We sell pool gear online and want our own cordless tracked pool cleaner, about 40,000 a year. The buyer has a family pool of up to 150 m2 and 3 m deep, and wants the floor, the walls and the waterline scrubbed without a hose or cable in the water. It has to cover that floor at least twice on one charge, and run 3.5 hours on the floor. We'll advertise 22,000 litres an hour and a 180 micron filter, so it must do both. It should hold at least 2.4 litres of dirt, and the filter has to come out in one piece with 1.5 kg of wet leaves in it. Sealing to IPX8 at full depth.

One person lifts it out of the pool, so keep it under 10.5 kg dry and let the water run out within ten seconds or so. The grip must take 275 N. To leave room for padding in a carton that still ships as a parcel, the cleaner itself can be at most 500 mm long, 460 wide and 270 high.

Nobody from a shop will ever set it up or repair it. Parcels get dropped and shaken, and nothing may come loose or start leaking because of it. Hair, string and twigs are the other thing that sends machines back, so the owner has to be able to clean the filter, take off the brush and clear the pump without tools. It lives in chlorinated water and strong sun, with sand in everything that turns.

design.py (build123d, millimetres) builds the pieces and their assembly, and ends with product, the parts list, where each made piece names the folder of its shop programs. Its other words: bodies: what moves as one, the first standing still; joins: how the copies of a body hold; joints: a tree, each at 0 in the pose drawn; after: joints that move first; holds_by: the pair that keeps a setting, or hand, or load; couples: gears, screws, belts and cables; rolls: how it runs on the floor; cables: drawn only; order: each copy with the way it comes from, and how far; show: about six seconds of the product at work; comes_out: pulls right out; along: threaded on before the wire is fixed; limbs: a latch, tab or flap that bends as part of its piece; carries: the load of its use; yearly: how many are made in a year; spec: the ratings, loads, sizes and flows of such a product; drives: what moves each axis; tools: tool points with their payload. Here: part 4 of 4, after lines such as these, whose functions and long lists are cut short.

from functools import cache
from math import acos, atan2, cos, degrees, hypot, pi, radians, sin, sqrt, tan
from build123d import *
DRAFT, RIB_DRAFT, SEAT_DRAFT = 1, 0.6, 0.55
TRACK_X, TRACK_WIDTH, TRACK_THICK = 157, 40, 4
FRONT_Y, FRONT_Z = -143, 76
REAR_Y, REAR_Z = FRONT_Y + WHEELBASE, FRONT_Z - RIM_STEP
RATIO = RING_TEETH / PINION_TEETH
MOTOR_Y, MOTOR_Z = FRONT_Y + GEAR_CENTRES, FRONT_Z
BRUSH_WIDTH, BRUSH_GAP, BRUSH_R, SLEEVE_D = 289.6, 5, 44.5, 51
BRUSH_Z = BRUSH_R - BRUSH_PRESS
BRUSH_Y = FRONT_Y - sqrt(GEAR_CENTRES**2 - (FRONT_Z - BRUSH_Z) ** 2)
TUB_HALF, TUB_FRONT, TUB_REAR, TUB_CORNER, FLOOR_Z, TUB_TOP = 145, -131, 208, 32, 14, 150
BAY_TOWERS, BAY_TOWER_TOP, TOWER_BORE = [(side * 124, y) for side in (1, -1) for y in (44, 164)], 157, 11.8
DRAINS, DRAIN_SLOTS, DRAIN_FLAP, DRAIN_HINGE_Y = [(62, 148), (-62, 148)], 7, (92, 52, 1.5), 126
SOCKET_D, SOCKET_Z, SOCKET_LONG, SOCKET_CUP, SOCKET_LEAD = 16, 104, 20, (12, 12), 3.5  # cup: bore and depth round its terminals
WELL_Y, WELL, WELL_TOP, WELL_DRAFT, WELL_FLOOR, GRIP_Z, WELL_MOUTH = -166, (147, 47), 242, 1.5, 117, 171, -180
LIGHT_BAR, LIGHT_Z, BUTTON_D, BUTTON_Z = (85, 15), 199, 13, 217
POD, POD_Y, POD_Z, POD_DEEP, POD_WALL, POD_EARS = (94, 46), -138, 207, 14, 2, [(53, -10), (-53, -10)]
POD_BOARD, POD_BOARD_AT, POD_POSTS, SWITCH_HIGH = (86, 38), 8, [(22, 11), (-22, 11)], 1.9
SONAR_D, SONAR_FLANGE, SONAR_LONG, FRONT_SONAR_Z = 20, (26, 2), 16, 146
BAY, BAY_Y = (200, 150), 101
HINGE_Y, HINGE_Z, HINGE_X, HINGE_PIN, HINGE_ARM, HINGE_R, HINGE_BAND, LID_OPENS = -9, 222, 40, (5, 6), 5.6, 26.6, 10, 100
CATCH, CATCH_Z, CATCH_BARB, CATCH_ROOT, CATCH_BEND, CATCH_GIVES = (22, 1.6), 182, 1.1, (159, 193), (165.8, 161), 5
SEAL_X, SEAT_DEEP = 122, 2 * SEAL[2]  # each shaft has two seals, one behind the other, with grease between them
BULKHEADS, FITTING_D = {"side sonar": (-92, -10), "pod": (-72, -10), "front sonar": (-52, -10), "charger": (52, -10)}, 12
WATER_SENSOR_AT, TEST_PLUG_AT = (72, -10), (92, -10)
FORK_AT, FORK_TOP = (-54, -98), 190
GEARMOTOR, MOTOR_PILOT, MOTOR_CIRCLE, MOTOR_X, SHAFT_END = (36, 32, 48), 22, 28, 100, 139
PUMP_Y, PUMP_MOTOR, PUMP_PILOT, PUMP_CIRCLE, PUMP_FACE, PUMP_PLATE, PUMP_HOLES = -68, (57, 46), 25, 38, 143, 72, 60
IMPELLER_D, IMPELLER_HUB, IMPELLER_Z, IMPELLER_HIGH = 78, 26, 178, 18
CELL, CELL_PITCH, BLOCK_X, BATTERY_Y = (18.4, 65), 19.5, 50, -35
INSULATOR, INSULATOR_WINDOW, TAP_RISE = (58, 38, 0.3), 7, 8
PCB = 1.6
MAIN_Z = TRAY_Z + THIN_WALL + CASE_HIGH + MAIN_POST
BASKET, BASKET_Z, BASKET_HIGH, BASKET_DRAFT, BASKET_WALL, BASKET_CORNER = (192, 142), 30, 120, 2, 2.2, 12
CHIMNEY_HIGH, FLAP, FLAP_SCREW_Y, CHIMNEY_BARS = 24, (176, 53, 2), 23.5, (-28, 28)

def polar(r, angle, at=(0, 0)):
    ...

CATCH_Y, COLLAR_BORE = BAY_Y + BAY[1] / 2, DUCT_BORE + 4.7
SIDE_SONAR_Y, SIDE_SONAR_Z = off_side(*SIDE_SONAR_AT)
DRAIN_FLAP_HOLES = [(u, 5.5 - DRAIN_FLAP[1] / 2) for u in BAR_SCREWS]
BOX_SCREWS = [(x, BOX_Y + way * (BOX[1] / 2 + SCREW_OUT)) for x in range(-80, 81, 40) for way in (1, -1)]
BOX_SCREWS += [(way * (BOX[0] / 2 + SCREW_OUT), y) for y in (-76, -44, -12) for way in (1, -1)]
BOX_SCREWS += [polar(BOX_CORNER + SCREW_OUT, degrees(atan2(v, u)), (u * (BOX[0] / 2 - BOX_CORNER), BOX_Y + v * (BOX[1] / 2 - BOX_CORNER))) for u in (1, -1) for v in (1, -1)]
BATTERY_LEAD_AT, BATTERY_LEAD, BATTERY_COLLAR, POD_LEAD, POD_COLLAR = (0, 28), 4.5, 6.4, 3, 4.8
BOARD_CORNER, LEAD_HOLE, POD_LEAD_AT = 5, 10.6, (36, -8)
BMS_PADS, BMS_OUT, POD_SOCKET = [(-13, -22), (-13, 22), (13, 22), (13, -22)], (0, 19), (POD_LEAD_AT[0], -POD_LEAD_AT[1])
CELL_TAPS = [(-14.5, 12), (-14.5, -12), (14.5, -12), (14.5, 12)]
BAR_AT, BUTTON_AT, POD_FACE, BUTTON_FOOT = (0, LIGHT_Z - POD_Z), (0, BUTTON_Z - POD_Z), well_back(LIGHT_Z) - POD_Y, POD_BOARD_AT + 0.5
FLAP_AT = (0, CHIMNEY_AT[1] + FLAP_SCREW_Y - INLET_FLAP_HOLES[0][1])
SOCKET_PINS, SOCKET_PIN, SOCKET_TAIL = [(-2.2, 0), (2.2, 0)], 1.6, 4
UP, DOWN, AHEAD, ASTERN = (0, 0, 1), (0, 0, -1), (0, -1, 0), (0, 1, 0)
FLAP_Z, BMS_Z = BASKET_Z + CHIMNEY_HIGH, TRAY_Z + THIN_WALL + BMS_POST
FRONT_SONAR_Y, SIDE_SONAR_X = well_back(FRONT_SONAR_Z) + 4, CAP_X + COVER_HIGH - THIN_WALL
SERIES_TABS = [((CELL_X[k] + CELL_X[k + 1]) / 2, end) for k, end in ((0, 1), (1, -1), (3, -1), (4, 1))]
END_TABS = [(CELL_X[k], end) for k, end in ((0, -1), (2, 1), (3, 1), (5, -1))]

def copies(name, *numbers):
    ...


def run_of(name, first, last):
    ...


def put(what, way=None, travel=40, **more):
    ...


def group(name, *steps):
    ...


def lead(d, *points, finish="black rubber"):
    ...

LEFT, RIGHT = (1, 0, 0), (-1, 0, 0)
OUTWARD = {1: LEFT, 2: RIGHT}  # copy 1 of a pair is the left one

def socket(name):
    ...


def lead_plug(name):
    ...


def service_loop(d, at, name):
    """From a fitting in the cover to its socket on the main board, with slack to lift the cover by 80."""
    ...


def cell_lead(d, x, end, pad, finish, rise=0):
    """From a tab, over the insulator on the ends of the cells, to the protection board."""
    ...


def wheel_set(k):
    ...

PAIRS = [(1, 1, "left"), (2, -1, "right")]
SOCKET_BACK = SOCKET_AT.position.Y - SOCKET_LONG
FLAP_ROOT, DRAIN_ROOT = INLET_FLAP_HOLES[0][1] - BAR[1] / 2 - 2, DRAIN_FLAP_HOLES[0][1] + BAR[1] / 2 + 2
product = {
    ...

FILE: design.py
    "joints": [
        *({"name": f"{name} {part}", "type": "hinge", "on": "frame", "moves": f"{name} {part}", "at": [side * x, y, z], "axis": [1, 0, 0]}
          for k, side, name in PAIRS
          for part, x, y, z in (("wheel", TRACK_X + TRACK_WIDTH / 2, FRONT_Y, FRONT_Z), ("idler", TRACK_X + TRACK_WIDTH / 2, REAR_Y, REAR_Z), ("pinion", SEAL_X, MOTOR_Y, MOTOR_Z), ("brush", BRUSH_WIDTH / 4, BRUSH_Y, BRUSH_Z))),
        {"name": "impeller", "type": "hinge", "on": "frame", "moves": "impeller", "at": [0, PUMP_Y, IMPELLER_Z], "axis": [0, 0, 1]},
        {"name": "lid", "type": "hinge", "on": "frame", "moves": "lid", "at": [0, HINGE_Y, HINGE_Z], "axis": [1, 0, 0], "range": [0, LID_OPENS], "after": {"lid catch": CATCH_GIVES}, "holds_by": "hand"},
        {"name": "basket", "type": "slide", "on": "frame", "moves": "basket", "at": [0, BAY_Y, BASKET_Z], "axis": [0, 0, 1], "range": [0, 215], "after": {"lid catch": CATCH_GIVES, "lid": LID_OPENS}, "comes_out": True, "holds_by": "hand"},
    ],
    "limbs": [
        {"name": "lid catch", "of": "Lid-1", "box": [[-CATCH[0] / 2 - 1, CATCH_BEND[0], CATCH_BEND[1] - 3], [CATCH[0] / 2 + 1, CATCH_Y + 3, CATCH_Z + 10]], "at": [0, CATCH_BEND[0], CATCH_BEND[1] - 1], "axis": [1, 0, 0], "range": [0, CATCH_GIVES]},
        {"name": "button", "of": "Button-1", "box": [[-3.6, -3.6, POD_FACE - 2], [3.6, 3.6, POD_BOARD_AT - 1]], "at": [0, POD_Y + POD_FACE, BUTTON_Z + BUTTON_D / 2], "axis": [1, 0, 0], "range": [0, 14]},
        {"name": "inlet flap", "of": "Inlet flap-1", "box": [[-FLAP[0], -FLAP[1], -1], [FLAP[0], FLAP_ROOT, 3]], "at": [0, BAY_Y + FLAP_AT[1] + FLAP_ROOT, FLAP_Z + FLAP[2] / 2], "axis": [-1, 0, 0], "range": [0, 70]},
        *({"name": f"{name} drain flap", "of": f"Drain flap-{k}", "box": [[-DRAIN_FLAP[0], DRAIN_ROOT, -1], [DRAIN_FLAP[0], DRAIN_FLAP[1], 3]], "at": [DRAINS[k - 1][0], DRAIN_HINGE_Y - DRAIN_FLAP_HOLES[0][1] + DRAIN_ROOT, FLOOR_Z - DRAIN_FLAP[2] / 2], "axis": [-1, 0, 0], "range": [0, 15]} for k, side, name in PAIRS),  # as far as the floor allows, and further when it is lifted
    ],
    "couples": [
        *({"follows": f"{name} {part}", "drive": f"{name} wheel", "ratio": RATIO, "between": [f"{gear}-{k}", f"Front wheel-{k}"]} for k, side, name in PAIRS for part, gear in (("pinion", "Pinion"), ("brush", "Brush gear"))),
        *({"follows": f"{name} idler", "drive": f"{name} wheel", "between": [f"Rear wheel-{k}", f"Front wheel-{k}"], "belt": f"Track-{k}"} for k, side, name in PAIRS),
    ],
    "rolls": {"along": [0, -1, 0], "wheels": [[f"{name} wheel", f"Front wheel-{k}"] for k, side, name in PAIRS]},  # it runs on its tracks, which these wheels drive
    # Water: floor inlet, throat, flap, basket, mesh, over the dry box, bell mouth, impeller, vanes, grille; about 3.6 kPa in all at full flow, of which a sixth comes in by the seams.
    # Under water the floats leave it about 0.45 kg, shared by both axles. On a wall the jet presses it on with 11 N, and the inlet's suction under the floor with about 6 N more:
    # at a friction of 0.5 that bears it and 0.4 litre out of the water, which is the brush's front half. The tracks run at 0.19 m/s, and their motors could pull 27 N each.
    "drives": [
        *({"joint": f"{name} wheel", "by": [f"Gearmotor-{k}", f"Gearmotor shaft-{k}"], "rated": 1.9, "peak": 5.5, "speed": 150, "brake": False} for k, side, name in PAIRS),
        {"joint": "impeller", "by": ["Pump motor-1", "Pump shaft-1"], "rated": 0.17, "peak": 0.25, "speed": 17100, "brake": False},
    ],
    "tools": [{"on": "Basket-1", "at": [0, BAY_Y, BASKET_Z + BASKET_HIGH / 2], "payload_kg": 1.5}],  # a basket full of wet debris
    # Rails: PACK, 21.6 V (25.2 full, 18 at the end of a run), 6 Ah, from the cells through the protection board's 10 A fuse and switch, which its own protectors close, by the two-core battery lead to the main board;
    #   MOTOR, the same behind the main board's switch and current gauge, which the controller holds to 5 A in all; from it 12 V 0.1 A for the gates;
    #   5 V 1 A from a step-down converter behind the power latch, and from that 3.3 V 0.6 A. The button sets the latch and the controller drops it: switched off, the pack loses 35 uA;
    #   CHARGE, 25.2 V 2.5 A, from the socket through a fuse and a blocking diode to PACK.
    # Each motor has its own three-phase driver on MOTOR, with its own enable and current limit, and one eight-core lead for its phases and Hall sensors: 1.4 A peak to each gearmotor, 4.9 A to the pump.
    #   Each Hall line is pulled up to 3.3 V and filtered. The motors are wound for 18 V, so they keep their speed to the end of a run. There are no brakes.
    # Sonars (5 V, their answers divided to 3.3 V), button and light bar (5 V) and the water sensor go to the controller's inputs; the inertial unit is on the main board.
    # The leads of sonars, pod and charging socket end in moulded plugs, which screw into potted sockets on the dry box: it is shut and tested before they are fitted, and stays shut.
    # Stop: the button, dry electrodes, a stall or a plugged-in charger make the controller open MOTOR's switch.
    "cables": [
        *(cell_lead(1.6, x, end, pad, finish) for (x, end), pad, finish in zip(END_TABS, BMS_PADS, ("black rubber", "blue rubber", "blue rubber", "red rubber"))),
        *(cell_lead(1, x, end, pad, "yellow rubber", TAP_RISE) for (x, end), pad in zip(SERIES_TABS, CELL_TAPS)),
        lead(BATTERY_LEAD, ((BMS_OUT[0], BATTERY_Y + BMS_OUT[1], BMS_Z + PCB), UP), ((0, BATTERY_Y + BATTERY_LEAD_AT[1], MAIN_Z - 12), UP), ((0, BATTERY_Y + BATTERY_LEAD_AT[1], MAIN_Z + 12), UP), ((13, -7.5, MAIN_Z + 28), LEFT), socket("battery"), finish="red rubber"),
        *(lead(4, ((side * 26, MOTOR_Y, MOTOR_Z + GEARMOTOR[0] / 2 - 1), UP), ((side * 39, -82, 117), (side * 0.6, 0.8, 0)), socket(f"{name} drive")) for k, side, name in PAIRS),
        lead(4, ((PUMP_MOTOR[0] / 2 - 1, PUMP_Y, 130), LEFT), ((64, -82, 130), LEFT), ((92, -58, 130), ASTERN), ((78, -36, 126), (-0.8, 0.4, -0.4)), socket("pump")),  # its loop lets the cover be lifted
        *(service_loop(3, at, name) for name, at in BULKHEADS.items()), service_loop(2.5, WATER_SENSOR_AT, "water"),
        lead(3, ((-SIDE_SONAR_X + SONAR_LONG - 4, SIDE_SONAR_Y, SIDE_SONAR_Z), LEFT), ((-141, SIDE_SONAR_Y, SIDE_SONAR_Z), LEFT), ((-131, 16, 88), UP), ((-131, 14, 160), UP), ((-104, -5, 199), (0.9, -0.4, 0)), lead_plug("side sonar")),
        lead(POD_LEAD, ((-POD_LEAD_AT[0], POD_Y + POD_BOARD_AT + PCB, POD_Z + POD_LEAD_AT[1]), ASTERN), ((-POD_LEAD_AT[0], POD_Y + POD_DEEP + 7, POD_Z + POD_LEAD_AT[1]), ASTERN), ((*FORK_AT, FORK_TOP - 2.5), ASTERN), ((-54, -50, 200), ASTERN), ((-63, -24, 204), (-0.6, 0.8, 0)), lead_plug("pod")),
        lead(3, ((-SONAR_D / 2, FRONT_SONAR_Y + 8, FRONT_SONAR_Z), RIGHT), ((-50, -128, 164), (-0.3, 0.3, 0.9)), ((*FORK_AT, FORK_TOP - 6), ASTERN), ((-53, -56, 188), ASTERN), ((-52, -23, 200), ASTERN), lead_plug("front sonar")),
        lead(SOCKET_LEAD, ((0, SOCKET_BACK + SOCKET_CUP[1] - SOCKET_TAIL - 1, SOCKET_Z), AHEAD), ((0, SOCKET_BACK, SOCKET_Z), AHEAD), ((12, SOCKET_BACK - 11.5, SOCKET_Z), LEFT), ((112, 188, SOCKET_Z), LEFT), ((137.2, BAY_TOWERS[1][1], SOCKET_Z + 8), AHEAD),
             ((137.2, BAY_TOWERS[0][1], 138), AHEAD), ((120, 12, 166), (-0.6, -0.4, 0.7)), ((68, -6, 202), (-0.97, -0.25, 0)), lead_plug("charger")),  # behind the towers, clear of the basket
    ],
    "order": [
        *(group(f"{name} drive", put([f"Gearmotor-{k}", f"Gearmotor shaft-{k}"]), put(f"{name.title()} motor bracket-1", OUTWARD[k], 60), put(run_of("Gearmotor screw", 4 * k - 3, 4 * k), OUTWARD[k])) for k, side, name in PAIRS),
        *(group(f"block {k}", put(f"Cell holder-{2 * k - 1}"), put(run_of("Cell", 6 * k - 5, 6 * k), ASTERN), put(f"Cell holder-{2 * k}", ASTERN),
                put([f"Series tab-{3 * k - 2}", f"End tab-{k + 1}"], ASTERN), put([f"Series tab-{k + 1}", f"End tab-{3 * k - 2}"], AHEAD),
                put(f"Tab insulator-{2 * k - 1}", ASTERN), put(f"Tab insulator-{2 * k}", AHEAD), put(f"Battery pad-{k}", UP)) for k in (1, 2)),
        group("battery", put("Battery tray-1"), put("Protection board-1", UP), put(copies("Board screw", 1, 2), UP), put("@block 1", UP, 60), put("@block 2", UP, 60), put("Battery case-1", UP, 60),
              put("Battery potting-1", in_place="poured"), put("Vent patch-1", UP)),
        group("pump motor", put(["Pump motor-1", "Pump shaft-1"]), put("Pump plate-1", UP, 60), put(run_of("Pump motor screw", 1, 4), UP)),

        # The seals go on last, from outside and back first, over shafts that are already in place
        group("cover", put("Box cover-1"), put([*run_of("Bulkhead socket", 1, 4), "Water sensor-1", "Test valve-1"], UP), put(run_of("Gland nut", 1, 6), DOWN, 60),
              put("@pump motor", DOWN, 100), put(run_of("Pump plate screw", 1, 4), DOWN, 70), *(put(seal, UP, 50) for seal in copies("Shaft seal", 5, 6))),
        group("core", put("Dry box-1"),
              *(put(f"@{name} drive", path=[[-side * 31, 0, 0], [0, 0, 70]]) for k, side, name in PAIRS), put(run_of("Bracket screw", 1, 4), UP, 80),
              *(put(seal, OUTWARD[k]) for k in (1, 2) for seal in copies("Shaft seal", 2 * k - 1, 2 * k)),
              put("@battery", UP, 90), put(copies("Battery screw", 1, 2), UP, 90), put("Main board-1", UP), put(run_of("Board screw", 3, 6), UP),
              put("Box gasket-1", UP), put("@cover", UP), put(run_of("Box screw", 1, len(BOX_SCREWS)), UP, 90),
              put("Impeller-1", UP), put("Shaft screw-1", UP), put("Duct-1", UP), put(run_of("Duct screw", 1, 4), UP, 80), put(copies("Float", 1, 2), UP, 50)),
        group("pod", put("Light bar-1"), put("Button-1", ASTERN), put("Button board-1", ASTERN), put(copies("Button board screw", 1, 2), ASTERN), put("Pod back-1", ASTERN), put("Pod potting-1", in_place="poured")),
        group("well", put("Hand well-1"), put("Sonar-1", ASTERN), put("@pod", ASTERN), put(copies("Pod screw", 1, 2), ASTERN)),
        group("top", put("Shell-1"), put("Lid-1", UP, 70), put("Top panel-1", UP), put(run_of("Panel screw", 1, 4), DOWN, 130)),
        group("basket cover", put("Basket cover-1"), put("Cover mesh-1", DOWN)),
        group("basket", put("Basket-1"), put(copies("Long mesh", 1, 2) + copies("Short mesh", 1, 2), UP, 120), put("Inlet flap-1", UP, 110), put(copies("Flap bar", 3, 4), UP, 110),
              put(run_of("Flap screw", 5, 8), UP, 110), put("@basket cover", UP)),
        *(group(f"{name} plate", put(f"{name.title()} side plate-1"), put(copies("Axle", k, k + 2), OUTWARD[3 - k], 55)) for k, side, name in PAIRS),
        *(group(f"{name} brush", put(f"Brush tube-{k}"), put(f"Brush journal plug-{k}", OUTWARD[3 - k]), put(f"Brush key plug-{k}", OUTWARD[k]), put(f"{name.title()} brush sleeve-1", OUTWARD[3 - k], 150)) for k, side, name in PAIRS),
        group("brush", put("Brush support-1"), *(put(f"@{name} brush", OUTWARD[k]) for k, side, name in PAIRS)),
        *(group(f"wheel {k}", put(wheel_set(k)[0]), put(f"Wheel bush-{k}", OUTWARD[1 + k % 2]), put(f"Wheel bush-{k + 4}", OUTWARD[2 - k % 2])) for k in range(1, 5)),
        group("socket", put("Charging socket-1"), put("Socket potting-1", in_place="poured")),
        group("right cover", put("Right side cover-1"), put("Sonar-2", LEFT)),
        put("Chassis-1"), put(["Floor strip-1", *copies("Drain flap", 1, 2)], DOWN), put(copies("Flap bar", 1, 2, 5, 6), DOWN), put(run_of("Strip screw", 1, 4) + run_of("Flap screw", 1, 4), DOWN),
        put("@socket", ASTERN), put("Socket nut-1", (0, *polar(1, 180 - DRAFT)), SOCKET_LONG + 1), put("Socket plug-1", ASTERN),
        put("@core", UP, 180), put(run_of("Foot screw", 1, 4), DOWN),
        *(step for k, side, name in PAIRS for step in (put(f"@{name} plate", OUTWARD[k], 60), put(run_of("Plate screw", 6 * k - 5, 6 * k), OUTWARD[k], 60))),
        *(put(what, OUTWARD[k], 80) for k, side, name in PAIRS for what in (
            [f"Pinion-{k}", f"Brush gear-{k}"], f"@wheel {k}", f"@wheel {k + 2}", copies("Axle washer", k, k + 2), copies("Axle screw", k, k + 2), f"Track-{k}",
            [f"Front cap-{k}", f"Rear cap-{k}"], wheel_set(k)[4:] + wheel_set(k + 2)[4:], "Left side cover-1" if k == 1 else "@right cover", run_of("Cover screw", 4 * k - 3, 4 * k))),
        # From here on all comes off again with the tracks in place; brush, basket and grille without a driver
        put("@basket", UP, 170), put("Nose-1", UP, 150), put(run_of("Nose screw", 1, 4), DOWN, 100), put(["Left cheek float-1", "Right cheek float-1"], UP, 120),
        put("@well", UP, 150), put(copies("Well screw", 1, 2), DOWN, 100), put(run_of("Lead plug", 1, 4), UP),
        put("@top", UP, 140), put(run_of("Shell screw", 1, 6), DOWN, 190), put("Outlet grille-1", UP), put("@brush", DOWN, 110),
    ],
    "show": [
        {"move": {"button": 14}, "seconds": 0.2},
        {"move": {"button": 0, "inlet flap": 55, "impeller": 720}, "seconds": 0.5},
        {"move": {"roll": 300, "impeller": 3600}, "seconds": 2.2, "steady": True},
        {"move": {"inlet flap": 0, "lid catch": CATCH_GIVES}, "seconds": 0.3},
        {"move": {"lid": LID_OPENS}, "seconds": 0.8},
        {"move": {"basket": 200}, "seconds": 0.9},
        {"move": {"basket": 0}, "seconds": 0.7},
        {"move": {"lid": 0}, "seconds": 0.7},
    ],
    "carries": [{"on": ["Hand well-1"], "newtons": 150, "way": [0, -1, 0]}],  # lifted by its grip, full of water
    "spec": {"size": [412.27, 444.15, 243.36], "grams": 9300, "volts": 21.6, "watts": 37, "ip": 68, "run_hours": 3.5,
             "loads": [{"on": "Hand well-1", "newtons": 275, "way": [0, -1, 0], "at": [0, WELL_MOUTH - 3, GRIP_Z + 9]}]},  # the grip is proved at three times the robot's weight
}
